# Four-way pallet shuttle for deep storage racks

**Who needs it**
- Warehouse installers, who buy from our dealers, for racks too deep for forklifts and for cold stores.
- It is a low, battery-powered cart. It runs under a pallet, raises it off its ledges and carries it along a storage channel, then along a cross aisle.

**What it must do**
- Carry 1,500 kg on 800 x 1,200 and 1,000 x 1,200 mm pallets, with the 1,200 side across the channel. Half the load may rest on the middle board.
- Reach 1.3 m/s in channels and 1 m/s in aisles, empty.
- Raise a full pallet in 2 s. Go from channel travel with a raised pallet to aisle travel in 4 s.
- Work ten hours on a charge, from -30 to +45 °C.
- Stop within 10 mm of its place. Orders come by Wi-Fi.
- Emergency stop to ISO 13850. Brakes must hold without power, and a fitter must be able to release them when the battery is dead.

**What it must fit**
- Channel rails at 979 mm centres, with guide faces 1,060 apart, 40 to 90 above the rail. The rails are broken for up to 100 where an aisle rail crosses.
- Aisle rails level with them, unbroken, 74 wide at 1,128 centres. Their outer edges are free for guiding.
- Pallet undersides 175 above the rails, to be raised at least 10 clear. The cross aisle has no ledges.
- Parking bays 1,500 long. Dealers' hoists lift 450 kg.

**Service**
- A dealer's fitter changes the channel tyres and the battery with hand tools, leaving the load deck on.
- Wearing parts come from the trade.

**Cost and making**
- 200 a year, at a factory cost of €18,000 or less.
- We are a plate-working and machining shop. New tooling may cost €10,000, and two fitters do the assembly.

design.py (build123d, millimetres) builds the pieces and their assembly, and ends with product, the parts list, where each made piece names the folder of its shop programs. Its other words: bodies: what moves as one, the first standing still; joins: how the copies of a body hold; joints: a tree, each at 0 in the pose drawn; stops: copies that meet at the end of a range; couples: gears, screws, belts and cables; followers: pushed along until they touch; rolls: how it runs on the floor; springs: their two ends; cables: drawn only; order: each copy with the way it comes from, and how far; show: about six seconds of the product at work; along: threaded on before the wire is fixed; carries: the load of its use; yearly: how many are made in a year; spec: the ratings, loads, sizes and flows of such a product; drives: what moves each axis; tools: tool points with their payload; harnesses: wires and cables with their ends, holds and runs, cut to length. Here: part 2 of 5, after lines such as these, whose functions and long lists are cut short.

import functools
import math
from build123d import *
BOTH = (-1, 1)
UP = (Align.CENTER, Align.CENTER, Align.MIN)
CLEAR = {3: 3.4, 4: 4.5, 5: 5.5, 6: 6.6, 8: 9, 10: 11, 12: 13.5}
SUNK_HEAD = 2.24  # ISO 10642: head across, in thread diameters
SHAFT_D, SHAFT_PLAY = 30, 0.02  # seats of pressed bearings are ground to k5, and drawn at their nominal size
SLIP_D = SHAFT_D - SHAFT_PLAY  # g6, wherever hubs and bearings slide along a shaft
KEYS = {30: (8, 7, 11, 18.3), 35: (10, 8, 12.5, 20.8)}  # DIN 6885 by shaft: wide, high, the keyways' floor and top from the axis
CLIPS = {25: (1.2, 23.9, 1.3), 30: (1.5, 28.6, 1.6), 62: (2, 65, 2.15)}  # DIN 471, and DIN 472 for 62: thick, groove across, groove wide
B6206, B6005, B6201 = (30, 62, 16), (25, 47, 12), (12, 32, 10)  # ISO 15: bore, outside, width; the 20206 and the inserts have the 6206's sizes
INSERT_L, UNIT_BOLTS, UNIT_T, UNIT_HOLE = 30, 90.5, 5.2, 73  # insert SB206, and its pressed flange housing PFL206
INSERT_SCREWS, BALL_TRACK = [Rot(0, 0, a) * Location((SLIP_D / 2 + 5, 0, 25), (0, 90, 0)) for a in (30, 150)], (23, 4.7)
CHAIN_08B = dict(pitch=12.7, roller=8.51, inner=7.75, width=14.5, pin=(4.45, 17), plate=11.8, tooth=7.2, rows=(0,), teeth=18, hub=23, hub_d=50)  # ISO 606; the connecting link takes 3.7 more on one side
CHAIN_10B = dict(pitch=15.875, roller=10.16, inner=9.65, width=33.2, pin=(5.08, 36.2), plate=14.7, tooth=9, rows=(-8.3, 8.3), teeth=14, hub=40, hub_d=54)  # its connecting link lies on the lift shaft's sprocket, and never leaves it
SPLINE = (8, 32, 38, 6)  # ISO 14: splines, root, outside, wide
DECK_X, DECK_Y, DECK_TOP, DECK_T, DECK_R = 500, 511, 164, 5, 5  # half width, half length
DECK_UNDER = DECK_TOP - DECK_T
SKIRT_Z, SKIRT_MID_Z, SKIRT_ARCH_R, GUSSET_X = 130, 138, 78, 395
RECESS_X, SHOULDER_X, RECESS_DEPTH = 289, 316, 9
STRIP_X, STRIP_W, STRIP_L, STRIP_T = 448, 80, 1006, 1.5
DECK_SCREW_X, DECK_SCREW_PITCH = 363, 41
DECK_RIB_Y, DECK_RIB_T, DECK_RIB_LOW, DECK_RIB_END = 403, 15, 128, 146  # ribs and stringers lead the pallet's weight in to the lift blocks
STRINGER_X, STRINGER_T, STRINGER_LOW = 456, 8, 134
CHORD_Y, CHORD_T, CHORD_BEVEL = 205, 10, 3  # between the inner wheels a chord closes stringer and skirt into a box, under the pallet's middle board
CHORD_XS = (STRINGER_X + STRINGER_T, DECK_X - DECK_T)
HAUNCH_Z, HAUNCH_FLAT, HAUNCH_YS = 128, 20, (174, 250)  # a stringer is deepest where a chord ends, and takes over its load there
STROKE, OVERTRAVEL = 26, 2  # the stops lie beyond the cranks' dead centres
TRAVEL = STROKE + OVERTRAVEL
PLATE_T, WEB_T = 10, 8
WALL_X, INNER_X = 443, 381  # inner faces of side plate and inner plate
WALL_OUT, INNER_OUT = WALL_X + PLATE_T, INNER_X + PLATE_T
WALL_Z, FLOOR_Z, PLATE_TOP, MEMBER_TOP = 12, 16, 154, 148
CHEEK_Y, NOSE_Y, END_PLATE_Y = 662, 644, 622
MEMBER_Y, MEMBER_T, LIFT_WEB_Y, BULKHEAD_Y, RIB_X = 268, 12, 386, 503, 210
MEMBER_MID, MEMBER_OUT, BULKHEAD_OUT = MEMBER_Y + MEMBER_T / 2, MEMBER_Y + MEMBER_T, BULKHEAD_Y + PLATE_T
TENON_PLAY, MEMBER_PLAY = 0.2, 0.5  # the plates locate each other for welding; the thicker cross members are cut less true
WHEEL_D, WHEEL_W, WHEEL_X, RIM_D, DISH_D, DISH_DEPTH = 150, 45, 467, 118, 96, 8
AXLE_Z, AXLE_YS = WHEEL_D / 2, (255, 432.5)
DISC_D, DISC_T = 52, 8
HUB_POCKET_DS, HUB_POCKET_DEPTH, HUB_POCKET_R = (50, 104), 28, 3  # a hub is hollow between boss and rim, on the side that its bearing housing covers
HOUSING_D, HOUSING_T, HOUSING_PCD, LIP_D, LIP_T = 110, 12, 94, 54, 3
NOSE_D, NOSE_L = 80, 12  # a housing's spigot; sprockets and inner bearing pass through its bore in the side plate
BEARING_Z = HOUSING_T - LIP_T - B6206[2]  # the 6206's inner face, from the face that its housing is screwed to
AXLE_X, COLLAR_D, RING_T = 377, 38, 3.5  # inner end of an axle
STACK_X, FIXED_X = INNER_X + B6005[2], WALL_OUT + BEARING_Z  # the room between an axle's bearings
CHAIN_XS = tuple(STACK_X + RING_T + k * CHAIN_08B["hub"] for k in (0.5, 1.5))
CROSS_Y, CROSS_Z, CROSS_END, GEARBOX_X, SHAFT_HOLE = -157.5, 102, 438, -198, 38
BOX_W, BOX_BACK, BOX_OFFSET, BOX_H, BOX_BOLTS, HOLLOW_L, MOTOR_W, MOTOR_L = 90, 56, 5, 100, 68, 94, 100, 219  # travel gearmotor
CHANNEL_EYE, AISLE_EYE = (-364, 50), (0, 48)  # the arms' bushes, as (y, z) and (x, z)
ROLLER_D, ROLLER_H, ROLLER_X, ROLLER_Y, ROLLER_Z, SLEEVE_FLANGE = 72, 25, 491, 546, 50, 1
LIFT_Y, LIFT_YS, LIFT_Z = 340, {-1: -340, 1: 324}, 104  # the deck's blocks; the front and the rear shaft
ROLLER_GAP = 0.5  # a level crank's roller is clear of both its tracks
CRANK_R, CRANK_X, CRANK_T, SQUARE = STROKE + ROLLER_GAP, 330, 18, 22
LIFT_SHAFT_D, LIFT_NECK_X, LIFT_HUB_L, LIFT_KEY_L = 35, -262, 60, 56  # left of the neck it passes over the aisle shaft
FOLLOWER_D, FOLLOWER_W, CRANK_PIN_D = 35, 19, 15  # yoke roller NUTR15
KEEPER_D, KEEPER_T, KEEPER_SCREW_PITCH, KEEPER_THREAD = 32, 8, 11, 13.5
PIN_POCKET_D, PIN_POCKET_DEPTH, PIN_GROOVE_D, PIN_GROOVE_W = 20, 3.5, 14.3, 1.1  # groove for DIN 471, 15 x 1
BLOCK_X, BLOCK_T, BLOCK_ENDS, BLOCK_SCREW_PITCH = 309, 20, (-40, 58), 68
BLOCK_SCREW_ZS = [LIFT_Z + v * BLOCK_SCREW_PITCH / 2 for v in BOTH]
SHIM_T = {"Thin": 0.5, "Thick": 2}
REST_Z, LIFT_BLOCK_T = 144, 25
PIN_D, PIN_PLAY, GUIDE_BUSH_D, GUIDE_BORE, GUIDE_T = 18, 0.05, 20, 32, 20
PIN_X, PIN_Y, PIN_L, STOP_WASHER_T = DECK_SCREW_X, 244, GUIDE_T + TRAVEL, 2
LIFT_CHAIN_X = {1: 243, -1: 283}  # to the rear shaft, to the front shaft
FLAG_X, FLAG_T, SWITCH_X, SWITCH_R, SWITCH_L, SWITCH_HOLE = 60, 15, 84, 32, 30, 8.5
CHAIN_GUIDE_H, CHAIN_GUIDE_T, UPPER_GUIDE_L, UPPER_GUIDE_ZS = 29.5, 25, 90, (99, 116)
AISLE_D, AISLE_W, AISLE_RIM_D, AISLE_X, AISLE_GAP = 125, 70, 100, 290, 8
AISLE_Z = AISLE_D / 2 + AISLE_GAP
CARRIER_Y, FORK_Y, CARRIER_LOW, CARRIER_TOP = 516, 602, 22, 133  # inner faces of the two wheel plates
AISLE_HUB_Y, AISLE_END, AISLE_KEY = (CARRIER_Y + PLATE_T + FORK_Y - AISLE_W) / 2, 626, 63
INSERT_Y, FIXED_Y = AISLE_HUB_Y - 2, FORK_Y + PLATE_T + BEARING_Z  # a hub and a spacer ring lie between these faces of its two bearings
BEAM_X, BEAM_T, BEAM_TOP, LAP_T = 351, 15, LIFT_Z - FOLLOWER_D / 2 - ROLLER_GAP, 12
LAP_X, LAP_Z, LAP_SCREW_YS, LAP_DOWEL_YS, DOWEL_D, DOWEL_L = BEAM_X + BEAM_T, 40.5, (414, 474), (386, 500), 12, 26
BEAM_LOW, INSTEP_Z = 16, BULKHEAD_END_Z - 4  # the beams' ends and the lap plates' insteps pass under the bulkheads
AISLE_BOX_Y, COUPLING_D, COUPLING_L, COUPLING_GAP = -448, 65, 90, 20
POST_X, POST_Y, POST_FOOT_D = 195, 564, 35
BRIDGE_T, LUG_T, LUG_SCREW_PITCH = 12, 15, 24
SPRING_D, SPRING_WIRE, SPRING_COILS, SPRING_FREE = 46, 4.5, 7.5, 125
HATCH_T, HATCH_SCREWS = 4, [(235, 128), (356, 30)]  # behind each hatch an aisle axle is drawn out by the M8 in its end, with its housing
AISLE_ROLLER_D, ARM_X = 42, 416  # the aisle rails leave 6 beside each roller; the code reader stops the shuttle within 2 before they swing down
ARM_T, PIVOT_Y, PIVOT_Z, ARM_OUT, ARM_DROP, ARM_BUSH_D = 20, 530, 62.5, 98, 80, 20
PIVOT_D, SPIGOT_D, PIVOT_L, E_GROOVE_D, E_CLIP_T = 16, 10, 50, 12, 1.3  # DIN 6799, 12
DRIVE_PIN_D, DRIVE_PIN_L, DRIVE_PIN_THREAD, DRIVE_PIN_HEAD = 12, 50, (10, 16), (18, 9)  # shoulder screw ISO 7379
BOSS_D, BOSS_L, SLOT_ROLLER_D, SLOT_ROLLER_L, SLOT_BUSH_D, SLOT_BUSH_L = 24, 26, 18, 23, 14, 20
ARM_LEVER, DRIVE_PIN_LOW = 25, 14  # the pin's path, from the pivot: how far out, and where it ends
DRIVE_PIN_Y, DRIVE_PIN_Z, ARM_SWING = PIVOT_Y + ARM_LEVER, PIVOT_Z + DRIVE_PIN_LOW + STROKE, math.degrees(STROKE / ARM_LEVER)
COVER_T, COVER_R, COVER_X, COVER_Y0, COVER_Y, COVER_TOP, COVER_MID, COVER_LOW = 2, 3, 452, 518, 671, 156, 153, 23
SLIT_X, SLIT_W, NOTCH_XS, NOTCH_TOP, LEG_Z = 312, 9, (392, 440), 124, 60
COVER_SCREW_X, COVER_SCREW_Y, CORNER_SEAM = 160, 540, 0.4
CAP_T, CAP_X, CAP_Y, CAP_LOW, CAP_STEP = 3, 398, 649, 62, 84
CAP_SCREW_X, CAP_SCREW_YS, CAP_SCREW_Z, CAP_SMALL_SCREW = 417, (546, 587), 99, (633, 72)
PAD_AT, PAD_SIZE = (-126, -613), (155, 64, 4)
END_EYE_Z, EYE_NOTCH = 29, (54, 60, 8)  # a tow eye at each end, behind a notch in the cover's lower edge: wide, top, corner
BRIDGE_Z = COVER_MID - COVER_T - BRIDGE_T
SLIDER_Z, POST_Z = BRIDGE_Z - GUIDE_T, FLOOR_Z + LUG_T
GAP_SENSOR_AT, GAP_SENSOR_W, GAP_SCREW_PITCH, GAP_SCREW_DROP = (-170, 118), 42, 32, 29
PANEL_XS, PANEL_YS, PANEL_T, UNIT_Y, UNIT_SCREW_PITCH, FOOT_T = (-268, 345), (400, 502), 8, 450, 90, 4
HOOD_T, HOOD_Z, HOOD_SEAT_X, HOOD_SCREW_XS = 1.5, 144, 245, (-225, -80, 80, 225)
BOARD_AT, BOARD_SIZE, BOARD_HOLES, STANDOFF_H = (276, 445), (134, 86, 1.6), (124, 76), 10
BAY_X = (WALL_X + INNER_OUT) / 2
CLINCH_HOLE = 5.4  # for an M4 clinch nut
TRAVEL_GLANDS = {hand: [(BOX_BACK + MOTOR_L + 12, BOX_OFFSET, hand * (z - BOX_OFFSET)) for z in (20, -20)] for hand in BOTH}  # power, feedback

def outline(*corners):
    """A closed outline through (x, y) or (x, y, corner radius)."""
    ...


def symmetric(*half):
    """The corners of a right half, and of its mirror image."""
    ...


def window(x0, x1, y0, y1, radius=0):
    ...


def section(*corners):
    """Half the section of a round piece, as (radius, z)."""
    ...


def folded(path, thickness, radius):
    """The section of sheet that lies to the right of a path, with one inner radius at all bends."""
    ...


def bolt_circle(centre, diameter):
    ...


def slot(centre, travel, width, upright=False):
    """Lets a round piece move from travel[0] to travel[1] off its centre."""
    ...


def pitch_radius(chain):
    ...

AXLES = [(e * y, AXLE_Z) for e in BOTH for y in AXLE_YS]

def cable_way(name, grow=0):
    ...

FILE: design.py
def make_electrics_hood():
    """Roofs the electrics, dipping under the deck's rib; its tongue stands between the rear lift chain and the board."""
    front, low, top, chain = LIFT_WEB_Y - 2, DECK_RIB_LOW - 4, HOOD_Z + HOOD_T, LIFT_CHAIN_X[1]
    path = [(front, FLOOR_Z + 4), (front, low), (DECK_RIB_Y + DECK_RIB_T + 4, low), (DECK_RIB_Y + DECK_RIB_T + 4 + top - low, top), (BULKHEAD_OUT, top)]
    with BuildPart() as hood:
        extrude(Plane.YZ.offset(PANEL_XS[0]) * folded(path, HOOD_T, COVER_R), amount=PANEL_XS[1] - PANEL_XS[0])
        with BuildSketch(Plane.XZ.offset(-front)):  # the looms pass beside the tongue
            add([window(-DECK_X, chain - 26, 0, 102, 5), window(chain + 26, DECK_X, 0, 102, 5)])
        extrude(amount=-HOOD_T, mode=Mode.SUBTRACT)
        with BuildSketch():
            add([window(BLOCK_X - 5, DECK_X, 0, DECK_RIB_Y + 2, 5), *(window(s * HOOD_SEAT_X, s * DECK_X, BULKHEAD_Y - 1, COVER_Y, 1) for s in BOTH)])
            with Locations(*((x, BULKHEAD_Y + PLATE_T / 2) for x in HOOD_SCREW_XS)):
                Circle(CLEAR[5] / 2)
        extrude(amount=top, mode=Mode.SUBTRACT)
    return hood.part


def make_controller_board():
    with BuildPart() as board:
        with BuildSketch():
            Rectangle(*BOARD_SIZE[:2])
            with GridLocations(*BOARD_HOLES, 2, 2):
                Circle(3.2 / 2, mode=Mode.SUBTRACT)
        extrude(amount=BOARD_SIZE[2])
    return board.part


def make_chain_guide():
    """The lower run of the long lift chain slides on it."""
    with BuildPart() as guide:
        extrude(outline((-40, 0), (40, 0), (40, CHAIN_GUIDE_H - 1.5, 12), (-40, CHAIN_GUIDE_H + 1.5, 12)), amount=CHAIN_GUIDE_T)
        with BuildSketch(Plane.XZ):
            with Locations(*((25 * u, CHAIN_GUIDE_T / 2) for u in BOTH)):
                Circle(5 / 2)
        extrude(amount=-16, mode=Mode.SUBTRACT)
    return guide.part


def make_upper_chain_guide():
    """Stands on the front cross member, and carries the long lift chain's upper run over the cross shaft."""
    with BuildPart() as guide:
        extrude(outline((0, UPPER_GUIDE_ZS[0] - 7), (UPPER_GUIDE_L, 108, 5), (UPPER_GUIDE_L, 125.5, 10), (0, 129, 3)), amount=CHAIN_GUIDE_T)
        with BuildSketch(Plane.YZ):
            with Locations(*((z, CHAIN_GUIDE_T / 2) for z in UPPER_GUIDE_ZS)):
                Circle(5 / 2)
        extrude(amount=18, mode=Mode.SUBTRACT)
    return guide.part


# ======== Deck and covers
DECK_PATH = [(RECESS_X, DECK_TOP - RECESS_DEPTH), (SHOULDER_X, DECK_TOP), (DECK_X, DECK_TOP), (DECK_X, SKIRT_Z)]


def deck_section():
    return folded([(-x, z) for x, z in DECK_PATH[::-1]] + DECK_PATH, DECK_T, DECK_R)


def make_deck():
    with BuildPart() as deck:
        extrude(Plane.XZ * deck_section(), amount=DECK_Y, both=True)
        with BuildSketch(Plane.YZ):  # arches in the skirts, which are shorter between the inner wheels
            with Locations(*AXLES):
                Circle(SKIRT_ARCH_R)
            add(window(-AXLE_YS[0], AXLE_YS[0], AXLE_Z, SKIRT_MID_Z))
        arches = extrude(amount=2 * DECK_T, mode=Mode.PRIVATE)
        with Locations((DECK_X - 1.5 * DECK_T, 0, 0), (-DECK_X - 0.5 * DECK_T, 0, 0)):
            add(arches, mode=Mode.SUBTRACT)
        with Locations((0, 0, DECK_TOP)), GridLocations(2 * DECK_SCREW_X, 2 * LIFT_Y, 2, 2), GridLocations(0, DECK_SCREW_PITCH, 1, 3):
            Hole(CLEAR[8] / 2, DECK_T)
    return deck.part


def make_deck_gusset():
    with BuildPart() as gusset:
        extrude(outline((GUSSET_X, DECK_UNDER), (GUSSET_X, SKIRT_Z, 4), (DECK_X - DECK_T, SKIRT_Z), (DECK_X - DECK_T, DECK_UNDER, DECK_R)), amount=DECK_T)
    return gusset.part


def make_deck_rib():
    top = [(x, z - DECK_T / 2) for x, z in ((STRINGER_X, DECK_TOP), DECK_PATH[1], DECK_PATH[0])]
    with BuildPart() as rib:
        with BuildSketch():
            add(outline(*symmetric((INNER_OUT + 2, DECK_RIB_LOW, 10), (BAY_X, DECK_RIB_END, 10), (STRINGER_X, DECK_RIB_END), *top)))
            add(deck_section(), mode=Mode.SUBTRACT)
        extrude(amount=DECK_RIB_T)
    return rib.part


def make_deck_stringer():
    """Runs under a grip strip, between side plate and wheels. Over the side fittings it is level with the skirt."""
    tip, haunch = DECK_Y - DECK_T, [(CHORD_Y + u * HAUNCH_FLAT / 2, HAUNCH_Z, 10) for u in BOTH]
    with BuildPart() as bar:
        extrude(outline(*symmetric((HAUNCH_YS[0], SKIRT_MID_Z, 60), *haunch, (HAUNCH_YS[1], STRINGER_LOW, 150), (tip, STRINGER_LOW), (tip, DECK_UNDER))), amount=STRINGER_T)
    return bar.part


def make_deck_chord():
    """The floor of the box under a grip strip, drawn with its underside up. Its long edges are bevelled for their welds."""
    with BuildPart() as chord:
        with BuildSketch():
            Rectangle(2 * CHORD_Y, CHORD_XS[1] - CHORD_XS[0] - TENON_PLAY)
        extrude(amount=CHORD_T)
        chamfer(chord.edges().filter_by(Axis.X).group_by(Axis.Z)[-1], CHORD_BEVEL)
    return chord.part


def make_grip_strip():
    with BuildPart() as strip:
        with BuildSketch():
            RectangleRounded(STRIP_W, STRIP_L, 1)
        extrude(amount=STRIP_T)
    return strip.part


def make_lift_block():
    """Drawn as (y, z) about the middle of its three deck screws. The crank's roller runs on its foot; its ends rest on the chassis."""
    track = LIFT_Z + FOLLOWER_D / 2 + ROLLER_GAP
    tail = PIN_Y - LIFT_Y - 20
    with BuildPart() as block:
        extrude(outline((tail, DECK_UNDER), (tail, REST_Z), (-54, REST_Z, 4), (-54, track, 3), (34, track, 2), (34, REST_Z, 4), (54, REST_Z), (54, DECK_UNDER)), amount=LIFT_BLOCK_T)
        top = Plane.XZ.offset(-DECK_UNDER)
        with BuildSketch(top):
            with Locations((0, LIFT_BLOCK_T / 2)), GridLocations(DECK_SCREW_PITCH, 0, 3, 1):
                Circle(8 / 2)
            with Locations((PIN_Y - LIFT_Y, LIFT_BLOCK_T / 2)):
                Circle(PIN_D / 2)  # H7
        extrude(amount=18, mode=Mode.SUBTRACT)
    return block.part


def make_end_cover():
    """Drawn as the front one. Its top is joggled at the two slits, which part the three front flanges."""
    bend = COVER_R + COVER_T
    slit_in, slit_out, side, corner = SLIT_X - SLIT_W / 2, SLIT_X + SLIT_W / 2, COVER_X - bend, COVER_Y - bend
    half = [(SLIT_X - 3.4, COVER_MID), (SLIT_X + 3, COVER_TOP), (COVER_X, COVER_TOP)]
    with BuildPart() as cover:
        extrude(Plane.XZ.offset(COVER_Y0) * folded([(0, COVER_MID), *half], COVER_T, COVER_R), amount=corner - COVER_Y0)
        for x0, x1, top in ((0, slit_in, COVER_MID), (slit_out, side, COVER_TOP)):  # front flanges
            extrude(Plane.YZ.offset(x0) * folded([(-COVER_Y, COVER_LOW), (-COVER_Y, top), (1 - corner, top)], COVER_T, COVER_R), amount=x1 - x0)
        extrude(Plane.XY.offset(LEG_Z) * folded([(COVER_X, -CAP_Y - 2), (COVER_X, -COVER_Y), (side - 1, -COVER_Y)], COVER_T, COVER_R), amount=COVER_TOP - bend - 1 - LEG_Z)
        extrude(Plane.YZ.offset(COVER_X) * window(1 - corner, -CAP_Y - 2, LEG_Z, COVER_TOP - COVER_T - CORNER_SEAM), amount=-COVER_T)  # the corner keeps a bend relief
        with BuildSketch(Plane.XY.offset(COVER_TOP)):  # room for the corner cap
            add(outline((CAP_X - 2, 0), (CAP_X - 2, -CAP_Y - 2, 2), (DECK_X, -CAP_Y - 2), (DECK_X, 0)))
        extrude(amount=-COVER_T, mode=Mode.SUBTRACT)
        with BuildSketch(Plane.XZ.offset(COVER_Y)):  # the aisle guide roller swings down through this notch
            add(outline((NOTCH_XS[0], 0), (NOTCH_XS[0], NOTCH_TOP, 8), (NOTCH_XS[1], NOTCH_TOP, 8), (NOTCH_XS[1], LEG_Z, 2), (DECK_X, LEG_Z), (DECK_X, 0)))
        extrude(amount=-COVER_T, mode=Mode.SUBTRACT)
        with Locations((COVER_SCREW_X, -COVER_SCREW_Y, COVER_MID)):
            Hole(CLEAR[6] / 2, COVER_T)
        mirror(about=Plane.YZ)
        with BuildSketch(Plane.XZ.offset(COVER_Y)):
            add(window(-EYE_NOTCH[0] / 2, EYE_NOTCH[0] / 2, 0, *EYE_NOTCH[1:]))  # a hook reaches the tow eye here
            with Locations(GAP_SENSOR_AT):
                RectangleRounded(GAP_SENSOR_W + 2, GAP_SENSOR_W + 3, 1)
                with Locations(*((u * GAP_SCREW_PITCH / 2, -GAP_SCREW_DROP) for u in BOTH)):
                    Circle(CLEAR[5] / 2)
        extrude(amount=-COVER_T, mode=Mode.SUBTRACT)
    return cover.part


def corner_cap(s):
    """Drawn at the rear end, on side s."""
    out, top = WALL_OUT + CAP_T, PLATE_TOP + CAP_T
    with BuildPart() as cap:
        extrude(Plane.XZ.offset(-CAP_Y) * folded([(CAP_X, top), (out, top), (out, CAP_LOW)], CAP_T, COVER_R), amount=CAP_Y - COVER_Y0)
        extrude(Plane.YZ * outline((COVER_Y0, DECK_TOP), (COVER_Y0, SKIRT_Z + 2, 2), (COVER_Y0 + 11, SKIRT_Z + 2, 3), (COVER_Y0 + 11, CAP_STEP, 2), (582, CAP_STEP, 6), (598, CAP_LOW, 14), (CAP_Y, CAP_LOW, 12), (CAP_Y, DECK_TOP)),
                amount=DECK_X, mode=Mode.INTERSECT)
        extrude(outline((CAP_X, COVER_Y0, 2), (DECK_X, COVER_Y0), (DECK_X, CAP_Y), (CAP_X, CAP_Y, 20)), amount=DECK_TOP, mode=Mode.INTERSECT)
        with Locations(*((CAP_SCREW_X, y, top) for y in CAP_SCREW_YS)):
            Hole(CLEAR[8] / 2, CAP_T)
        with BuildSketch(Plane.YZ.offset(WALL_OUT)):
            with Locations(*((y, CAP_SCREW_Z) for y in CAP_SCREW_YS)):
                Circle(CLEAR[8] / 2)
            with Locations(CAP_SMALL_SCREW):
                Circle(6 / 2)
        extrude(amount=CAP_T, mode=Mode.SUBTRACT)
        if s < 0:
            mirror(about=Plane.YZ, mode=Mode.REPLACE)
    return cap.part


def make_right_corner_cap():
    return corner_cap(1)


def make_left_corner_cap():
    return corner_cap(-1)


def make_cover_buffer():
    """Stops a front flange 1 behind its place, before a push can bend it."""
    with BuildPart() as block:
        extrude(window(0, COVER_Y - COVER_T - 1 - END_PLATE_Y - WEB_T - HATCH_T, -10, 10, 1), amount=15)
    return block.part


def make_top_pad():
    with BuildPart() as pad:
        with BuildSketch():
            RectangleRounded(*PAD_SIZE[:2], 6)
        extrude(amount=PAD_SIZE[2])
    return pad.part


# ======== Wheels, rollers and shafts: about z, keyways toward +x
def keyed_bore(d=SHAFT_D, keys=1):
    wide, _, _, top = KEYS[d]
    with BuildSketch(mode=Mode.PRIVATE) as bore:
        Circle(d / 2)
        with PolarLocations(top / 2, keys):
            Rectangle(top, wide)
    return bore.sketch


def spline(root_play=0, tip_play=0, flank_play=0):
    count, root, outside, wide = SPLINE
    with BuildSketch(mode=Mode.PRIVATE) as profile:
        with PolarLocations(root / 2, count):
            Rectangle(outside / 2, wide - flank_play)
        Circle((root - root_play) / 2)
        Circle((outside - tip_play) / 2, mode=Mode.INTERSECT)
    return profile.sketch


def ring(bore, outside, length, edge=0.5, keyed=False):
    with BuildPart() as piece:
        Cylinder(outside / 2, length, align=UP)
        Hole(bore / 2)
        if edge:
            chamfer(piece.edges().filter_by(GeomType.CIRCLE), edge)
        if keyed:
            extrude(keyed_bore(), amount=length, mode=Mode.SUBTRACT)
    return piece.part


def make_channel_wheel_hub():
    r, web = SHAFT_D / 2, WHEEL_W - DISH_DEPTH
    boss, rim = (d / 2 for d in HUB_POCKET_DS)
    with BuildPart() as hub:
        revolve(section((r + 1, 0), (RIM_D / 2, 0), (RIM_D / 2, WHEEL_W), (DISH_D / 2, WHEEL_W, 2), (DISH_D / 2, web, 4), (r + 0.5, web), (r, web - 0.5), (r, 1)), Axis.Z)
        revolve(section((boss, 0), (rim, 0), (rim, HUB_POCKET_DEPTH, HUB_POCKET_R), (boss, HUB_POCKET_DEPTH, HUB_POCKET_R)), Axis.Z, mode=Mode.SUBTRACT)
        extrude(keyed_bore(), amount=WHEEL_W, mode=Mode.SUBTRACT)
    return hub.part


def make_aisle_wheel_hub():
    r, boss, rim, near, far = SHAFT_D / 2, COLLAR_D / 2 + 1, AISLE_RIM_D / 2, INSERT_Y - AISLE_HUB_Y, FIXED_Y - RING_T - AISLE_HUB_Y
    with BuildPart() as hub:
        revolve(section((r + 0.5, near), (boss, near), (boss, 0), (rim, 0), (rim, AISLE_W), (boss, AISLE_W), (boss, far), (r + 1, far), (r, far - 1), (r, near + 0.5)), Axis.Z)
        extrude(keyed_bore(), amount=far, both=True, mode=Mode.SUBTRACT)
    return hub.part


def tyre(rim, outside, width):
    with BuildPart() as tread:
        revolve(section((rim / 2, 0), (outside / 2, 0, 4), (outside / 2, width, 4), (rim / 2, width)), Axis.Z)
    return tread.part


def make_channel_tyre():
    return tyre(RIM_D, WHEEL_D, WHEEL_W)


def make_aisle_tyre():
    return tyre(AISLE_RIM_D, AISLE_D, AISLE_W)


def make_hub_disc():
    with BuildPart() as disc:
        Cylinder(DISC_D / 2, DISC_T, align=UP)
        chamfer(disc.edges().filter_by(GeomType.CIRCLE).sort_by(Axis.Z)[-1], 2)
        with Locations((0, 0, DISC_T)):
            CounterSinkHole(CLEAR[8] / 2, SUNK_HEAD * 8 / 2, counter_sink_angle=90)
    return disc.part


def make_bearing_housing():
    """Holds a 6206 between its lip and a circlip. Its flange lies on z = 0, and its spigot slides into the plate."""
    seat, nose, out, lip = B6206[1] / 2, (NOSE_D - 0.04) / 2, HOUSING_D / 2, HOUSING_T - LIP_T  # the seat is K7
    _, groove_d, groove_w = CLIPS[B6206[1]]
    with BuildPart() as housing:
        revolve(section((seat + 0.5, -NOSE_L), (nose - 1, -NOSE_L), (nose, 1 - NOSE_L), (nose, 0), (out - 0.5, 0), (out, 0.5), (out, HOUSING_T - 0.5), (out - 0.5, HOUSING_T),
                        (LIP_D / 2, HOUSING_T), (LIP_D / 2, lip), (seat, lip), (seat, 0.5 - NOSE_L)), Axis.Z)
        revolve(Plane.XZ * window(LIP_D / 2, groove_d / 2, BEARING_Z - groove_w, BEARING_Z), Axis.Z, mode=Mode.SUBTRACT)
        with Locations(*((*p, HOUSING_T) for p in bolt_circle((0, 0), HOUSING_PCD))):
            CounterSinkHole(CLEAR[6] / 2, SUNK_HEAD * 6 / 2, counter_sink_angle=90)
    return housing.part


def shaft(steps, end, grooves=(), keyways=(), keyed=SHAFT_D, keys=1, tapped=False, squares=0):
    """steps: (start, diameter); grooves: (face that the circlip holds, side on which it lies, size); keyways: (middle, length); tapped: M8 in its end."""
    (start, first), last = steps[0], steps[-1][1]
    shoulders = [(d / 2, z) for (_, before), (z, after) in zip(steps, steps[1:]) for d in (before, after)]
    wide, high, floor, _ = KEYS[keyed]
    with BuildPart() as piece:
        revolve(Rot(0, 0, 135) * section((0, start), (first / 2 - 0.5, start), (first / 2, start + 0.5), *shoulders, (last / 2, end - 0.5), (last / 2 - 0.5, end), (0, end)), Axis.Z)
        for face, side, size in grooves:
            revolve(Plane.XZ * window(CLIPS[size][1] / 2, size, face, face + side * CLIPS[size][2]), Axis.Z, mode=Mode.SUBTRACT)
        for middle, length in keyways:
            with BuildSketch(*(Plane(turn * Plane.YZ.offset(floor).location) for turn in PolarLocations(0, keys))):
                with Locations((0, middle)):
                    SlotOverall(length, wide, rotation=90)
            extrude(amount=high, mode=Mode.SUBTRACT)
        if tapped:
            with Locations((0, 0, end)):
                Hole(8 / 2, END_THREAD)
        for z in (start, end - squares) if squares else ():
            with BuildSketch(Plane.XY.offset(z)):
                Circle(SHAFT_D)
                Rectangle(SQUARE - 0.04, SQUARE - 0.04, mode=Mode.SUBTRACT)
            extrude(amount=squares, mode=Mode.SUBTRACT)
        if squares:  # two M6 in each end, for a crank's keeper
            with Locations((0, 0, start), (0, 0, end)), GridLocations(KEEPER_SCREW_PITCH, 0, 2, 1):
                Cylinder(6 / 2, 2 * KEEPER_THREAD, mode=Mode.SUBTRACT)
    return piece.part


END_THREAD = 18
WHEEL_KEY = (WHEEL_X + 18, 32)
SPROCKET_KEY = (sum(CHAIN_XS) / 2, 45)  # square-ended, so that all of it bears
AXLE_KEYWAYS = [(SPROCKET_KEY[0], SPROCKET_KEY[1] + 7), WHEEL_KEY]
AXLE_STEPS = [(AXLE_X, B6005[0]), (STACK_X, SLIP_D), (FIXED_X, SHAFT_D), (FIXED_X + B6206[2], COLLAR_D), (WHEEL_X, SLIP_D)]
AXLE_CLIP = (INNER_X, -1, B6005[0])
BOX_KEY_L = 90  # it is laid in its keyway beside the gearbox, pushed in, and kept there by a circlip
AISLE_WHEEL_KEY = (AISLE_HUB_Y + AISLE_W / 2, AISLE_KEY)

AISLE_CLIPS = [(INSERT_Y - INSERT_L, -1, SHAFT_D), (FIXED_Y + B6206[2], 1, SHAFT_D)]
AISLE_BOX_CLIP = (-AISLE_BOX_Y - BOX_W / 2, -1, SHAFT_D)
COUPLING_KEY = ((COUPLING_L + COUPLING_GAP) / 4 + 1, 32)
# One keyway runs out at a half shaft's inner end: drawn through its hatch, the shaft slides from under the keys of gearbox and coupling.
RUN_OUT_KEYWAY = (COUPLING_GAP / 2 - 5, AISLE_BOX_CLIP[0] + BOX_KEY_L)
HALF_SHAFT_KEYS = [AISLE_WHEEL_KEY, (sum(RUN_OUT_KEYWAY) / 2, RUN_OUT_KEYWAY[1] - RUN_OUT_KEYWAY[0])]
CROSS_CLIPS = [(GEARBOX_X - BOX_W / 2, -1, SHAFT_D), (GEARBOX_X - BOX_W / 2 + HOLLOW_L, 1, SHAFT_D)]
PINION_KEY = (CROSS_END - 17, 32)
CROSS_KEYWAYS = [(CROSS_CLIPS[1][0] + 2, 2 * BOX_KEY_L + 4), *((s * (PINION_KEY[0] + 4), PINION_KEY[1] + 8) for s in BOTH)]  # the end ones run out
LIFT_END = CRANK_X + CRANK_T - 0.5
LIFT_STEPS = [(-LIFT_END, SHAFT_D), (LIFT_NECK_X, LIFT_SHAFT_D - SHAFT_PLAY), (BLOCK_X, SHAFT_D)]
LIFT_CLIP = (-BLOCK_X, 1, SHAFT_D)
LIFT_KEY = {e: (x + (CHAIN_10B["hub"] - LIFT_HUB_L) / 2, LIFT_KEY_L) for e, x in LIFT_CHAIN_X.items()}


def make_channel_axle():
    end = WHEEL_X + WHEEL_W - DISH_DEPTH - 0.5  # short of the hub's face, so that the disc clamps the wheel
    return shaft(AXLE_STEPS, end, [AXLE_CLIP], AXLE_KEYWAYS, tapped=True)


def make_cross_shaft():
    return shaft([(-CROSS_END, SLIP_D)], CROSS_END, CROSS_CLIPS, CROSS_KEYWAYS)


def make_aisle_axle():
    return shaft([(AISLE_CLIPS[0][0] - 5, SLIP_D), (FIXED_Y, SHAFT_D)], AISLE_END, AISLE_CLIPS, [AISLE_WHEEL_KEY], tapped=True)


def make_aisle_half_shaft():
    return shaft([(COUPLING_GAP / 2, SLIP_D), (FIXED_Y, SHAFT_D)], AISLE_END, [AISLE_BOX_CLIP, *AISLE_CLIPS], HALF_SHAFT_KEYS, tapped=True)


def lift_shaft(e):
    """Two opposite keys share its 235 N m, at 65 MPa on their flanks."""
    return shaft(LIFT_STEPS, LIFT_END, [LIFT_CLIP], [LIFT_KEY[e]], keyed=LIFT_SHAFT_D, keys=2, squares=LIFT_END - CRANK_X)


def make_front_lift_shaft():
    return lift_shaft(-1)


def make_rear_lift_shaft():
    return lift_shaft(1)


def make_spacer_ring():
    return ring(SHAFT_D + 0.2, COLLAR_D, RING_T, 0.3)


def make_idler_spacer():
    return ring(SHAFT_D + 0.2, COLLAR_D, FIXED_X - STACK_X, 0.3)


def make_keyed_spacer():
    return ring(SHAFT_D + 0.2, 44, CHAIN_08B["hub"], keyed=True)


def guide_roller(outside):
    r, seat, wide = outside / 2, (B6201[1] - 0.08) / 2, B6201[2]  # the bearings are pressed in
    with BuildPart() as roller:
        revolve(section((seat + 0.5, 0), (r, 0, 2), (r, ROLLER_H, 2), (seat + 0.5, ROLLER_H), (seat, ROLLER_H - 0.5), (seat, ROLLER_H - wide), (13, ROLLER_H - wide), (13, wide), (seat, wide), (seat, 0.5)), Axis.Z)
    return roller.part


def make_channel_guide_roller():
    return guide_roller(ROLLER_D)


def make_aisle_guide_roller():
    return guide_roller(AISLE_ROLLER_D)


def make_roller_sleeve():
    """Two meet inside a guide roller; its screw clamps them."""
    r, length = B6201[0] / 2, SLEEVE_FLANGE + ROLLER_H / 2  # k6, drawn at its nominal size
    with BuildPart() as sleeve:
        revolve(section((4.1, 0), (8.5, 0), (8.5, SLEEVE_FLANGE), (r, SLEEVE_FLANGE), (r, length - 0.4), (r - 0.4, length), (4.1, length)), Axis.Z)
    return sleeve.part


# ======== Lift
def make_crank():
    with BuildPart() as crank:
        with BuildSketch():
            add(outline((-25, -26, 22), (CRANK_R + 16, -15, 16), (CRANK_R + 16, 15, 16), (-25, 26, 22)))
            Rectangle(SQUARE, SQUARE, mode=Mode.SUBTRACT)
        extrude(amount=CRANK_T)
        with Locations(Location((CRANK_R, 0, 0), (180, 0, 0))):
            CounterBoreHole(CRANK_PIN_D / 2, PIN_POCKET_D / 2, PIN_POCKET_DEPTH)
        with BuildSketch(Plane.YZ):  # set screw on the square
            with Locations((0, CRANK_T / 2)):
                Circle(8 / 2)
        extrude(amount=-30, mode=Mode.SUBTRACT)
    return crank.part


def make_crank_keeper():
    """Its two screws clamp a crank to the shaft's shoulder with 26 kN, so that it neither rocks nor walks. The flat clears the roller."""
    with BuildPart() as keeper:
        with BuildSketch():
            Circle(KEEPER_D / 2)
            add(window(CRANK_R - FOLLOWER_D / 2 - 1.5, KEEPER_D, -KEEPER_D, KEEPER_D), mode=Mode.SUBTRACT)
            with GridLocations(0, KEEPER_SCREW_PITCH, 1, 2):
                Circle(CLEAR[6] / 2, mode=Mode.SUBTRACT)
        extrude(amount=KEEPER_T)
    return keeper.part


def make_crank_pin():
    """Pressed in from the crank's back; z = 0 is the crank's outer face."""
    r, seat, head, end = CRANK_PIN_D / 2, CRANK_PIN_D / 2 + 0.02, PIN_POCKET_DEPTH - CRANK_T, FOLLOWER_W + 3.5
    with BuildPart() as pin:
        revolve(section((0, head - 3), (9, head - 3), (9.5, head - 2.5), (9.5, head), (seat, head), (seat, -1), (r, -0.5), (r, end - 0.5), (r - 0.5, end), (0, end)), Axis.Z)
        revolve(Plane.XZ * window(PIN_GROOVE_D / 2, CRANK_PIN_D, FOLLOWER_W, FOLLOWER_W + PIN_GROOVE_W), Axis.Z, mode=Mode.SUBTRACT)
    return pin.part


def shim(thickness):
    """+x is up. It lifts off the slackened lower screw once the upper one is out."""
    with BuildPart() as leaf:
        with BuildSketch():
            RectangleRounded(2 * (MEMBER_TOP - LIFT_Z), BLOCK_T, 2)
            add(slot((-BLOCK_SCREW_PITCH / 2, 0), (-BLOCK_T, 0), CLEAR[10]), mode=Mode.SUBTRACT)
            with Locations((BLOCK_SCREW_PITCH / 2, 0)):
                Circle(CLEAR[10] / 2, mode=Mode.SUBTRACT)
        extrude(amount=thickness)
    return leaf.part


def make_thin_shim():
    return shim(SHIM_T["Thin"])


def make_thick_shim():
    return shim(SHIM_T["Thick"])


def make_lift_bearing_block():
    """Drawn about the lift shaft, +x to the rear; it is screwed in between cross member and lift web."""
    half, seat = MEMBER_TOP - LIFT_Z, B6206[1] / 2  # the seat is M7
    with BuildPart() as block:
        extrude(window(*BLOCK_ENDS, -half, half), amount=BLOCK_T)
        revolve(section((0, 0), (seat + 0.3, 0), (seat, 0.3), (seat, B6206[2]), (LIP_D / 2, B6206[2]), (LIP_D / 2, BLOCK_T), (0, BLOCK_T)), Axis.Z, mode=Mode.SUBTRACT)
        for face, way in zip(BLOCK_ENDS, (1, -1)):
            with BuildSketch(Plane.YZ.offset(face)):
                with Locations(*((z - LIFT_Z, BLOCK_T / 2) for z in BLOCK_SCREW_ZS)):
                    Circle(10 / 2)
            extrude(amount=way * 23, mode=Mode.SUBTRACT)
    return block.part


def make_guide_pin():
    """Pressed into a lift block above z = 0. It guides the deck, and a washer on its foot holds the deck captive."""
    r, seat, top = (PIN_D - PIN_PLAY) / 2, PIN_D / 2 + 0.02, DECK_UNDER - REST_Z - 0.5
    with BuildPart() as pin:
        revolve(section((0, -PIN_L), (r - 1, -PIN_L), (r, 1 - PIN_L), (r, 0), (seat, 0.5), (seat, top - 0.5), (seat - 0.5, top), (0, top)), Axis.Z)
        with Locations(Location((0, 0, -PIN_L), (180, 0, 0))):
            Hole(8 / 2, END_THREAD)
    return pin.part


def make_switch_flag():
    with BuildPart() as flag:
        with BuildSketch():
            add(outline((-27, -23, 20), (14, -23, 14), (23, -7, 3), (SWITCH_R + 7, -7, 2), (SWITCH_R + 7, 7, 2), (23, 7, 3), (14, 23, 14), (-27, 23, 20)))
            Circle((LIFT_SHAFT_D + 0.1) / 2, mode=Mode.SUBTRACT)
        extrude(amount=FLAG_T)
        with BuildSketch(Plane.YZ):
            with Locations((0, FLAG_T / 2)):
                Circle(8 / 2)
        extrude(amount=-30, mode=Mode.SUBTRACT)
    return flag.part


# ======== Aisle carriers
def make_carrier_plate():
    with BuildPart() as plate:
        with BuildSketch():
            add(outline(*symmetric((LAP_X, CARRIER_LOW), (LAP_X, CARRIER_TOP, 20), (POST_X - 30, CARRIER_TOP, 5), (POST_X - 55, 108, 10))))
            add([window(s * 25, s * 200, 44, 86, 15) for s in BOTH], mode=Mode.SUBTRACT)
            with Locations(*((s * AISLE_X, AISLE_Z) for s in BOTH)):
                Circle(B6206[1] / 2, mode=Mode.SUBTRACT)  # H7: the insert bearings float in these
            with Locations(AISLE_EYE):
                Circle(CLEAR[10] / 2, mode=Mode.SUBTRACT)
        extrude(amount=PLATE_T)
    return plate.part


def fork_plate(s):
    """Outer plate of an aisle wheel's fork, cut back over the post's lug."""
    with BuildPart() as plate:
        with BuildSketch():
            add(outline(*((s * c[0], *c[1:]) for c in ((LAP_X, CARRIER_LOW), (LAP_X, CARRIER_TOP, 20), (POST_X - 25, CARRIER_TOP, 3), (POST_X - 25, 62, 5), (POST_X + 30, 62, 5), (POST_X + 30, CARRIER_LOW, 5)))))
            with Locations(*bolt_circle((s * AISLE_X, AISLE_Z), HOUSING_PCD)):
                Circle(6 / 2, mode=Mode.SUBTRACT)
            with Locations((s * AISLE_X, AISLE_Z)):
                Circle(NOSE_D / 2, mode=Mode.SUBTRACT)  # H7
        extrude(amount=PLATE_T)
    return plate.part


def make_left_fork_plate():
    return fork_plate(-1)


def make_right_fork_plate():
    return fork_plate(1)


def lap_plate(s):
    """Closes a fork and carries the roller arm's drive pin. Its toe laps over the beam, under a channel axle; two dowels take the wheel's load, 7.3 kN at most."""
    toe, instep, heel, low, top = LAP_DOWEL_YS[0] - 16, AXLE_YS[1] + 22, FORK_Y + PLATE_T, 2 * LAP_Z - CARRIER_LOW, 124
    with BuildPart() as plate:
        with BuildSketch():
            add(outline(*((s * y, z, r) for y, z, r in ((toe, CARRIER_LOW, 8), (heel, CARRIER_LOW, 3), (heel, top, 3), (CARRIER_Y, top, 3), (CARRIER_Y, INSTEP_Z, 5), (instep + 7, INSTEP_Z, 14), (instep - 7, low, 14), (toe, low, 8)))))
            with Locations((s * DRIVE_PIN_Y, DRIVE_PIN_Z)):
                Circle(DRIVE_PIN_THREAD[0] / 2, mode=Mode.SUBTRACT)
            with Locations(*((s * y, LAP_Z) for y in LAP_DOWEL_YS)):
                Circle(DOWEL_D / 2, mode=Mode.SUBTRACT)
        extrude(amount=LAP_T)
        with Locations(*((s * y, LAP_Z, LAP_T) for y in LAP_SCREW_YS)):
            CounterSinkHole(CLEAR[12] / 2, SUNK_HEAD * 12 / 2, counter_sink_angle=90)
    return plate.part


def make_left_lap_plate():
    return lap_plate(-1)


def make_right_lap_plate():
    return lap_plate(1)


def make_carrier_beam():
    """The cranks' rollers press on its top edge. That and the faces under the lap plates stay bare."""
    with BuildPart() as beam:
        with BuildSketch():
            add(outline(*symmetric((CARRIER_Y - 1, BEAM_LOW, 3), (CARRIER_Y - 1, INSTEP_Z, 3), (BULKHEAD_Y, INSTEP_Z, 10), (BULKHEAD_Y - 25, BEAM_TOP, 10))))
            with Locations((0, (BEAM_LOW + BEAM_TOP) / 2)), GridLocations(130, 0, 4, 1):  # between the cranks it bears no shear, and is lightened
                SlotOverall(105, 28, mode=Mode.SUBTRACT)
            for ys, d in ((LAP_SCREW_YS, 12), (LAP_DOWEL_YS, DOWEL_D)):
                with Locations(*((e * y, LAP_Z) for e in BOTH for y in ys)):
                    Circle(d / 2, mode=Mode.SUBTRACT)
        extrude(amount=BEAM_T)
    return beam.part


def make_carrier_slider():
    with BuildPart() as block:
        Box(50, FORK_Y - CARRIER_Y - PLATE_T, GUIDE_T, align=UP)
        Hole(GUIDE_BORE / 2)  # H7 for the rubber mount
    return block.part


def make_carrier_post():
    """Its foot guides the return spring, and its shoulder is the carrier's lower stop."""
    r, foot, shoulder, top = (PIN_D - PIN_PLAY) / 2, POST_FOOT_D / 2, SLIDER_Z - TRAVEL - POST_Z, BRIDGE_Z + BRIDGE_T - 2 - POST_Z
    with BuildPart() as post:
        revolve(section((5, 0), (foot - 0.5, 0), (foot, 0.5), (foot, shoulder - 1), (foot - 1, shoulder), (r, shoulder), (r, top - 1), (r - 1, top), (0, top), (0, 18), (5, 18)), Axis.Z)
    return post.part


def make_return_spring():
    return ring(SPRING_D - 2 * SPRING_WIRE, SPRING_D, SLIDER_Z - POST_Z, 0)


def arm_track(share):
    """Where the drive pin lies in the arm when the carrier has risen by this share of its stroke."""
    return Vector(ARM_LEVER, DRIVE_PIN_LOW + share * STROKE).rotate(Axis.Z, -share * ARM_SWING)


def make_roller_arm():
    """Drawn swung down, about its pivot, +x outward. Its slot is an involute, so the pin's roller works in it as one tooth of a rack."""
    with BuildLine() as track:
        arc = ThreePointArc(arm_track(-0.12), arm_track(0.08), arm_track(0.25))
        for share in (0.5, 0.75, 1.04):
            arc = TangentArc(arc @ 1, arm_track(share), tangent=arc % 1)
    with BuildPart() as arm:
        with BuildSketch():
            add(outline((-31, -1, 15), (ARM_OUT - 11, -62, 8), (ARM_OUT - 11, -ARM_DROP), (ARM_OUT + 11, -ARM_DROP), (ARM_OUT + 11, -50, 20), (42, 42, 25)))
            Circle(ARM_BUSH_D / 2, mode=Mode.SUBTRACT)
            SlotArc(track.wire(), SLOT_ROLLER_D + 0.15, mode=Mode.SUBTRACT)
        extrude(amount=ARM_T)
        with BuildSketch(Plane.XZ.offset(ARM_DROP)):
            with Locations((ARM_OUT, ARM_T / 2)):
                Circle(8 / 2)
        extrude(amount=-18, mode=Mode.SUBTRACT)
    return arm.part


def make_slot_roller():
    """Rolls in an arm's slot, on a dry bush: the arm rises with 30 N, a third of what the springs have to spare, greased or not."""
    return ring(SLOT_BUSH_D, SLOT_ROLLER_D, SLOT_ROLLER_L, 0.3)


def make_arm_bush():
    return ring(PIVOT_D + 0.1, ARM_BUSH_D + 0.05, PIVOT_L - 0.5)  # its bore closes by 0.05 as it is pressed into the arm


def make_arm_pivot():
    """Lies in the side plate, with its spigot in the inner plate; an M6 screw draws it out."""
    r, spigot, end = (PIVOT_D - SHAFT_PLAY) / 2, (SPIGOT_D - SHAFT_PLAY) / 2, WALL_OUT - INNER_OUT - 0.5
    with BuildPart() as pin:
        revolve(section((0, -9.5), (spigot - 0.5, -9.5), (spigot, -9), (spigot, 0), (r - 0.5, 0), (r, 0.5), (r, end - 0.5), (r - 0.5, end), (3, end), (3, end - 7), (0, end - 7)), Axis.Z)
        revolve(Plane.XZ * window(E_GROOVE_D / 2, PIVOT_D, PIVOT_L, PIVOT_L + E_CLIP_T + 0.05), Axis.Z, mode=Mode.SUBTRACT)
    return pin.part


def make_drive_pin_boss():
    r, bore = BOSS_D / 2, DRIVE_PIN_D / 2  # H7
    with BuildPart() as boss:  # bevelled for its weld
        revolve(section((bore, 0), (r - 2, 0), (r, 2), (r, BOSS_L), (bore, BOSS_L)), Axis.Z)
    return boss.part


# ======== Bought parts
SCREW_HEADS = {  # head across, head height, hexagon across flats
    ("ISO4762", 3): (5.5, 3, 2.5), ("ISO4762", 4): (7, 4, 3), ("ISO4762", 6): (10, 6, 5), ("ISO4762", 8): (13, 8, 6),
    ("ISO7380", 3): (5.7, 1.65, 2), ("ISO7380", 4): (7.6, 2.2, 2.5), ("ISO7380", 5): (9.5, 2.75, 3), ("ISO7380", 8): (14, 4.4, 5), ("ISO7380", 10): (17.5, 5.5, 6),
    ("ISO10642", 6): (SUNK_HEAD * 6, 0, 4), ("ISO10642", 8): (SUNK_HEAD * 8, 0, 5), ("ISO10642", 10): (SUNK_HEAD * 10, 0, 6), ("ISO10642", 12): (SUNK_HEAD * 12, 0, 8),
    ("ISO4026", 6): (6, 0, 3), ("ISO4026", 8): (8, 0, 4), ("low head", 8): (14, 1.5, 4), ("ISO4017", 10): (18.7, 6.4, 16)}


@functools.cache
def make_screw(kind, d, length):
    head, height, socket = SCREW_HEADS[kind, d]
    r, tip = d / 2, 0.08 * d
    top = {"ISO10642": [(r, r - head / 2), (head / 2, 0)],
           "ISO4026": [(r, 0)],
           "ISO7380": [(r, 0), (head / 2, 0), (head / 2, 0.62 * height, 0.7 * height), (0.65 * socket, height)],
           }.get(kind, [(r, 0), (head / 2, 0), (head / 2, height - tip), (head / 2 - tip, height)])
    with BuildPart() as screw:
        revolve(section((0, -length), (r - tip, -length), (r, tip - length), *top, (0, height)), Axis.Z)
        with BuildSketch(Plane.XY.offset(height)):
            RegularPolygon(socket / 2, 6, major_radius=False)
        if kind == "ISO4017":
            extrude(amount=-height - length, mode=Mode.INTERSECT)
        else:
            extrude(amount=-0.35 * d, mode=Mode.SUBTRACT)
    return screw.part


def make_inner_ring(size):
    bore, outside, width = size
    return ring(bore, bore + 0.32 * (outside - bore), width, 0)


def make_outer_ring(size):
    bore, outside, width = size
    with BuildPart() as outer:  # with its balls, and the seals that lie back from its faces
        add(ring(bore + 0.32 * (outside - bore) + 0.5, outside, width, 0))
        chamfer(outer.edges().filter_by(GeomType.CIRCLE).group_by(SortBy.RADIUS)[-1], 0.3)
        if size != B6201:
            with Locations((0, 0, 0), (0, 0, width)):
                Cylinder(outside / 2 - 4.5, 1, mode=Mode.SUBTRACT)
    return outer.part


def make_insert_inner_ring():
    with BuildPart() as inner:
        add(make_inner_ring((*B6206[:2], INSERT_L)))
        with Locations((0, 0, B6206[2] / 2)):
            Torus(BALL_TRACK[0], BALL_TRACK[1] + 0.05, mode=Mode.SUBTRACT)
        with Locations(*INSERT_SCREWS):
            Cylinder(6 / 2, 12, mode=Mode.SUBTRACT)
    return inner.part


def make_insert_outer_ring():
    with BuildPart() as outer:
        add(make_outer_ring(B6206))
        with Locations((0, 0, B6206[2] / 2)):
            Torus(*BALL_TRACK)
    return outer.part


def make_flange_unit():
    """The insert's outer ring swivels between two pressed flanges; the bolts lie along x."""
    middle = Plane.XY.offset(B6206[2] / 2)
    with BuildPart() as housing:
        add(make_insert_outer_ring())
        with BuildSketch(middle):
            Circle(42)
            SlotCenterToCenter(UNIT_BOLTS, 23)
            Circle(B6206[1] / 2 - 1, mode=Mode.SUBTRACT)
            with GridLocations(UNIT_BOLTS, 0, 2, 1):
                Circle(CLEAR[10] / 2, mode=Mode.SUBTRACT)
        extrude(amount=UNIT_T / 2, both=True)
        revolve(Plane.XZ * window(B6206[1] / 2 - 3, B6206[1] / 2 + UNIT_T / 2, -1, B6206[2] + 1, 2), Axis.Z)
    return housing.part


def make_parallel_key(length, d=SHAFT_D):
    with BuildPart() as key:
        with BuildSketch():
            RectangleRounded(length, KEYS[d][0], 0.5) if length == SPROCKET_KEY[1] else SlotOverall(length, KEYS[d][0])
        extrude(amount=KEYS[d][1])
    return key.part


def make_circlip(size):
    thick, r = CLIPS[size][0], CLIPS[size][1] / 2
    with BuildPart() as clip:
        with BuildSketch():
            with Locations((-0.7, 0)):
                Circle(r + 2.8)
            with Locations((r, 0)):
                RectangleRounded(9, 12.2, 1)
            Circle(r, mode=Mode.SUBTRACT)
            Rectangle(size, 4.2, align=(Align.MIN, Align.CENTER), mode=Mode.SUBTRACT)
            with Locations((r + 2.3, 4.1), (r + 2.3, -4.1)):
                Circle(1, mode=Mode.SUBTRACT)
        extrude(amount=thick)
    return clip.part


def make_bore_circlip():
    thick, r = CLIPS[B6206[1]][0], CLIPS[B6206[1]][1] / 2
    with BuildPart() as clip:
        with BuildSketch():
            Circle(r)
            with Locations((1, 0)):
                Circle(r - 4.5, mode=Mode.SUBTRACT)
            with PolarLocations(r - 3.8, 2, -20, 80):  # lugs
                Circle(3.5)
                Circle(1.25, mode=Mode.SUBTRACT)
            Rectangle(r, 16, align=(Align.MIN, Align.CENTER), mode=Mode.SUBTRACT)
        extrude(amount=thick)
    return clip.part


def make_pin_circlip():
    with BuildPart() as clip:
        with BuildSketch():
            with Locations((-0.4, 0)):
                Circle(PIN_GROOVE_D / 2 + 1.8)
            with Locations((PIN_GROOVE_D / 2, 0)):
                RectangleRounded(6, 10, 1)
            Circle(PIN_GROOVE_D / 2, mode=Mode.SUBTRACT)
            Rectangle(CRANK_PIN_D, 3.3, align=(Align.MIN, Align.CENTER), mode=Mode.SUBTRACT)
            with Locations((8.4, 3.3), (8.4, -3.3)):
                Circle(0.85, mode=Mode.SUBTRACT)
        extrude(amount=1)
    return clip.part


def make_e_clip():
    with BuildPart() as clip:  # open toward +x
        add(ring(E_GROOVE_D, 23, E_CLIP_T, 0))
        Box(23, 10.2, 2 * E_CLIP_T, align=(Align.MIN, Align.CENTER, Align.CENTER), mode=Mode.SUBTRACT)
    return clip.part


def make_spring_dowel():
    """ISO 8752: 12.5 across when free, and drawn as its hole closes it."""
    with BuildPart() as pin:
        add(ring(DOWEL_D - 5, DOWEL_D + 0.04, DOWEL_L, 0.6))
        with Locations((DOWEL_D / 2, 0, 0)):
            Box(DOWEL_D, 1, DOWEL_L, align=UP, mode=Mode.SUBTRACT)
    return pin.part


def make_shoulder_screw():
    """Its shoulder, f9, stands on z = 0."""
    (d, tip), (head, high), r = DRIVE_PIN_THREAD, DRIVE_PIN_HEAD, (DRIVE_PIN_D - 0.04) / 2
    with BuildPart() as screw:
        revolve(section((0, -tip), (d / 2 - 0.8, -tip), (d / 2, 0.8 - tip), (d / 2, 0), (r, 0), (r, DRIVE_PIN_L), (head / 2, DRIVE_PIN_L), (head / 2, DRIVE_PIN_L + high, 1), (0, DRIVE_PIN_L + high)), Axis.Z)
        with BuildSketch(Plane.XY.offset(DRIVE_PIN_L + high)):
            RegularPolygon(6 / 2, 6, major_radius=False)
        extrude(amount=-5, mode=Mode.SUBTRACT)
    return screw.part


def make_jaw_coupling():
    with BuildPart() as coupling:
        add(ring(SHAFT_D, COUPLING_D, COUPLING_L, 1, keyed=True))
        with Locations((0, 0, COUPLING_L / 2)), PolarLocations(COUPLING_D / 2, 8, 22.5):
            Box(3, 10, COUPLING_GAP, mode=Mode.SUBTRACT)
        with BuildSketch(Plane.YZ):  # set screws over the keys
            with Locations((0, COUPLING_L / 2)), GridLocations(0, 2 * COUPLING_KEY[0], 1, 2):
                Circle(8 / 2)
        extrude(amount=COUPLING_D, mode=Mode.SUBTRACT)
    return coupling.part


def make_clinch_nut():
    with BuildPart() as nut:
        revolve(section((2, -0.9), (CLINCH_HOLE / 2, -0.9), (CLINCH_HOLE / 2, 0), (3.95, 0), (3.95, 2), (2, 2)), Axis.Z)
    return nut.part


def make_grommet(name, thickness):
    """Drawn on its plate."""
    with BuildPart() as grommet:
        extrude(Plane.XY.offset(-1.5) * cable_way(name, 2), amount=thickness + 3)
        extrude(cable_way(name, 3), amount=thickness, mode=Mode.SUBTRACT)
        extrude(cable_way(name), amount=thickness)
        extrude(cable_way(name, -1.5), amount=2 * thickness, both=True, mode=Mode.SUBTRACT)
    return grommet.part


PINION_HUB = (-CHAIN_08B["tooth"] / 2, CROSS_END - CHAIN_XS[0], 22)
LIFT_HUB = (CHAIN_10B["hub"] / 2 - LIFT_HUB_L, CHAIN_10B["hub"] / 2, -30)


def make_sprocket(chain, bore, hub=None):
    """A gap and the keyway point along +x. The teeth lie in the middle of the hub, unless hub gives its ends and the place of a set screw over the key."""
    near, far, screw = hub or (-chain["hub"] / 2, chain["hub"] / 2, None)
    p, seat = pitch_radius(chain), chain["roller"] / 2 + 0.05
    foot, flank = Vector(p, 0) + Vector(-seat, 0).rotate(Axis.Z, -60), Vector(12, 0).rotate(Axis.Z, 30)
    with BuildSketch(mode=Mode.PRIVATE) as gap:
        with BuildLine():
            ThreePointArc(foot, (p - seat, 0), (foot.X, -foot.Y))
            Polyline(foot, foot + flank, (foot.X + flank.X, -foot.Y - flank.Y), (foot.X, -foot.Y))
        make_face()
    with BuildPart() as sprocket:
        with BuildSketch(*(Plane.XY.offset(z) for z in chain["rows"])):
            Circle(p + 0.2 * chain["pitch"])
            with PolarLocations(0, chain["teeth"]):
                add(gap.sketch, mode=Mode.SUBTRACT)
        extrude(amount=chain["tooth"] / 2, both=True)
        with Locations((0, 0, near)):
            Cylinder(chain["hub_d"] / 2, far - near, align=UP)
        extrude(bore, amount=far - near, both=True, mode=Mode.SUBTRACT)
        if screw:
            with Locations(Location((0, 0, screw), (0, 90, 0))):
                Cylinder(8 / 2, p, align=UP, mode=Mode.SUBTRACT)
    return sprocket.part


def make_chain(chain, first, second, lifted=0):
    """A closed chain round two like sprockets at (y, z) whose keyways point up; the middle of its upper run may be lifted."""
    r, step = pitch_radius(chain), 360 / chain["teeth"]
    centres = Vector(*first), Vector(*second)
    span = centres[1] - centres[0]
    pitches, leave = round(span.length / chain["pitch"]), math.degrees(math.atan2(span.Y, span.X)) + 90
    half = []
    for k in range(pitches + chain["teeth"] // 2):
        s = k + (leave - 90) / step % 1
        half.append(centres[0] + span * min(s / pitches, 1) + Vector(r, 0).rotate(Axis.Z, leave - max(s - pitches, 0) * step))
    pins = half + [centres[0] + centres[1] - p for p in half]
    middle = (centres[0] + centres[1]) / 2
    pins = [p + Vector(0, lifted * (p.Y > middle.Y) * max(0, 1 - 2 * abs(p.X - middle.X) / span.length)) for p in pins]
    links = [Location((a + b) / 2, (0, 0, math.degrees(math.atan2(b.Y - a.Y, b.X - a.X)))) for a, b in zip(pins, pins[1:] + pins[:1])]
    with BuildSketch(mode=Mode.PRIVATE) as plates:
        with Locations(*pins):
            Circle(chain["plate"] / 2)
        with Locations(*links):
            Rectangle(0.6 * chain["pitch"], 0.8 * chain["plate"])
    faces = [-chain["width"] / 2, *(z + u * chain["inner"] / 2 for z in chain["rows"] for u in BOTH), chain["width"] / 2]
    with BuildPart() as loop:
        for d, length in ((chain["roller"], chain["width"] - 2), chain["pin"]):
            with BuildSketch():
                with Locations(*pins):
                    Circle(d / 2)
            extrude(amount=length / 2, both=True)
        for z0, z1 in zip(faces[::2], faces[1::2]):
            extrude(Plane.XY.offset(z0) * plates.sketch, amount=z1 - z0)
    return loop.part


def make_travel_gearmotor(hand):
    """Hypoid gearbox about z, the servo motor along +x, offset toward +y and away from the bolt face, which looks along hand * z; two leads leave its back."""
    with BuildPart() as case:
        with Locations((0, (BOX_H - BOX_W) / 2, 0)):
            Box(2 * BOX_BACK, BOX_H, BOX_W)
        fillet(case.edges().filter_by(Axis.Z), 5)
        for start, length, corner in ((0, 14, 8), (14, 140, 22), (154, MOTOR_L - 154, 12)):  # flange, stator, brake and encoder
            with BuildSketch(Plane.YZ.offset(BOX_BACK + start)):
                with Locations((BOX_OFFSET, -hand * BOX_OFFSET)):
                    RectangleRounded(MOTOR_W, MOTOR_W, corner)
            extrude(amount=length)
        with BuildSketch(Plane.YZ.offset(BOX_BACK + MOTOR_L)):  # glands
            with Locations(*(gland[1:] for gland in TRAVEL_GLANDS[hand])):
                RegularPolygon(12, 6)
        extrude(amount=12)
        Hole(46.4 / 2)
        Cylinder(80.4 / 2, 20.2, mode=Mode.SUBTRACT)
        with Locations((0, 0, hand * BOX_W / 2)), GridLocations(BOX_BOLTS, BOX_BOLTS, 2, 2):
            Cylinder(8 / 2, 2 * END_THREAD, mode=Mode.SUBTRACT)
    return case.part


def make_travel_output():
    with BuildPart() as output:  # hollow shaft and crown wheel
        add(ring(SHAFT_D, 46, HOLLOW_L, keyed=True))
        with Locations((0, 0, BOX_W / 2 - 10)):
            add(ring(44, 80, 20))
    return output.part
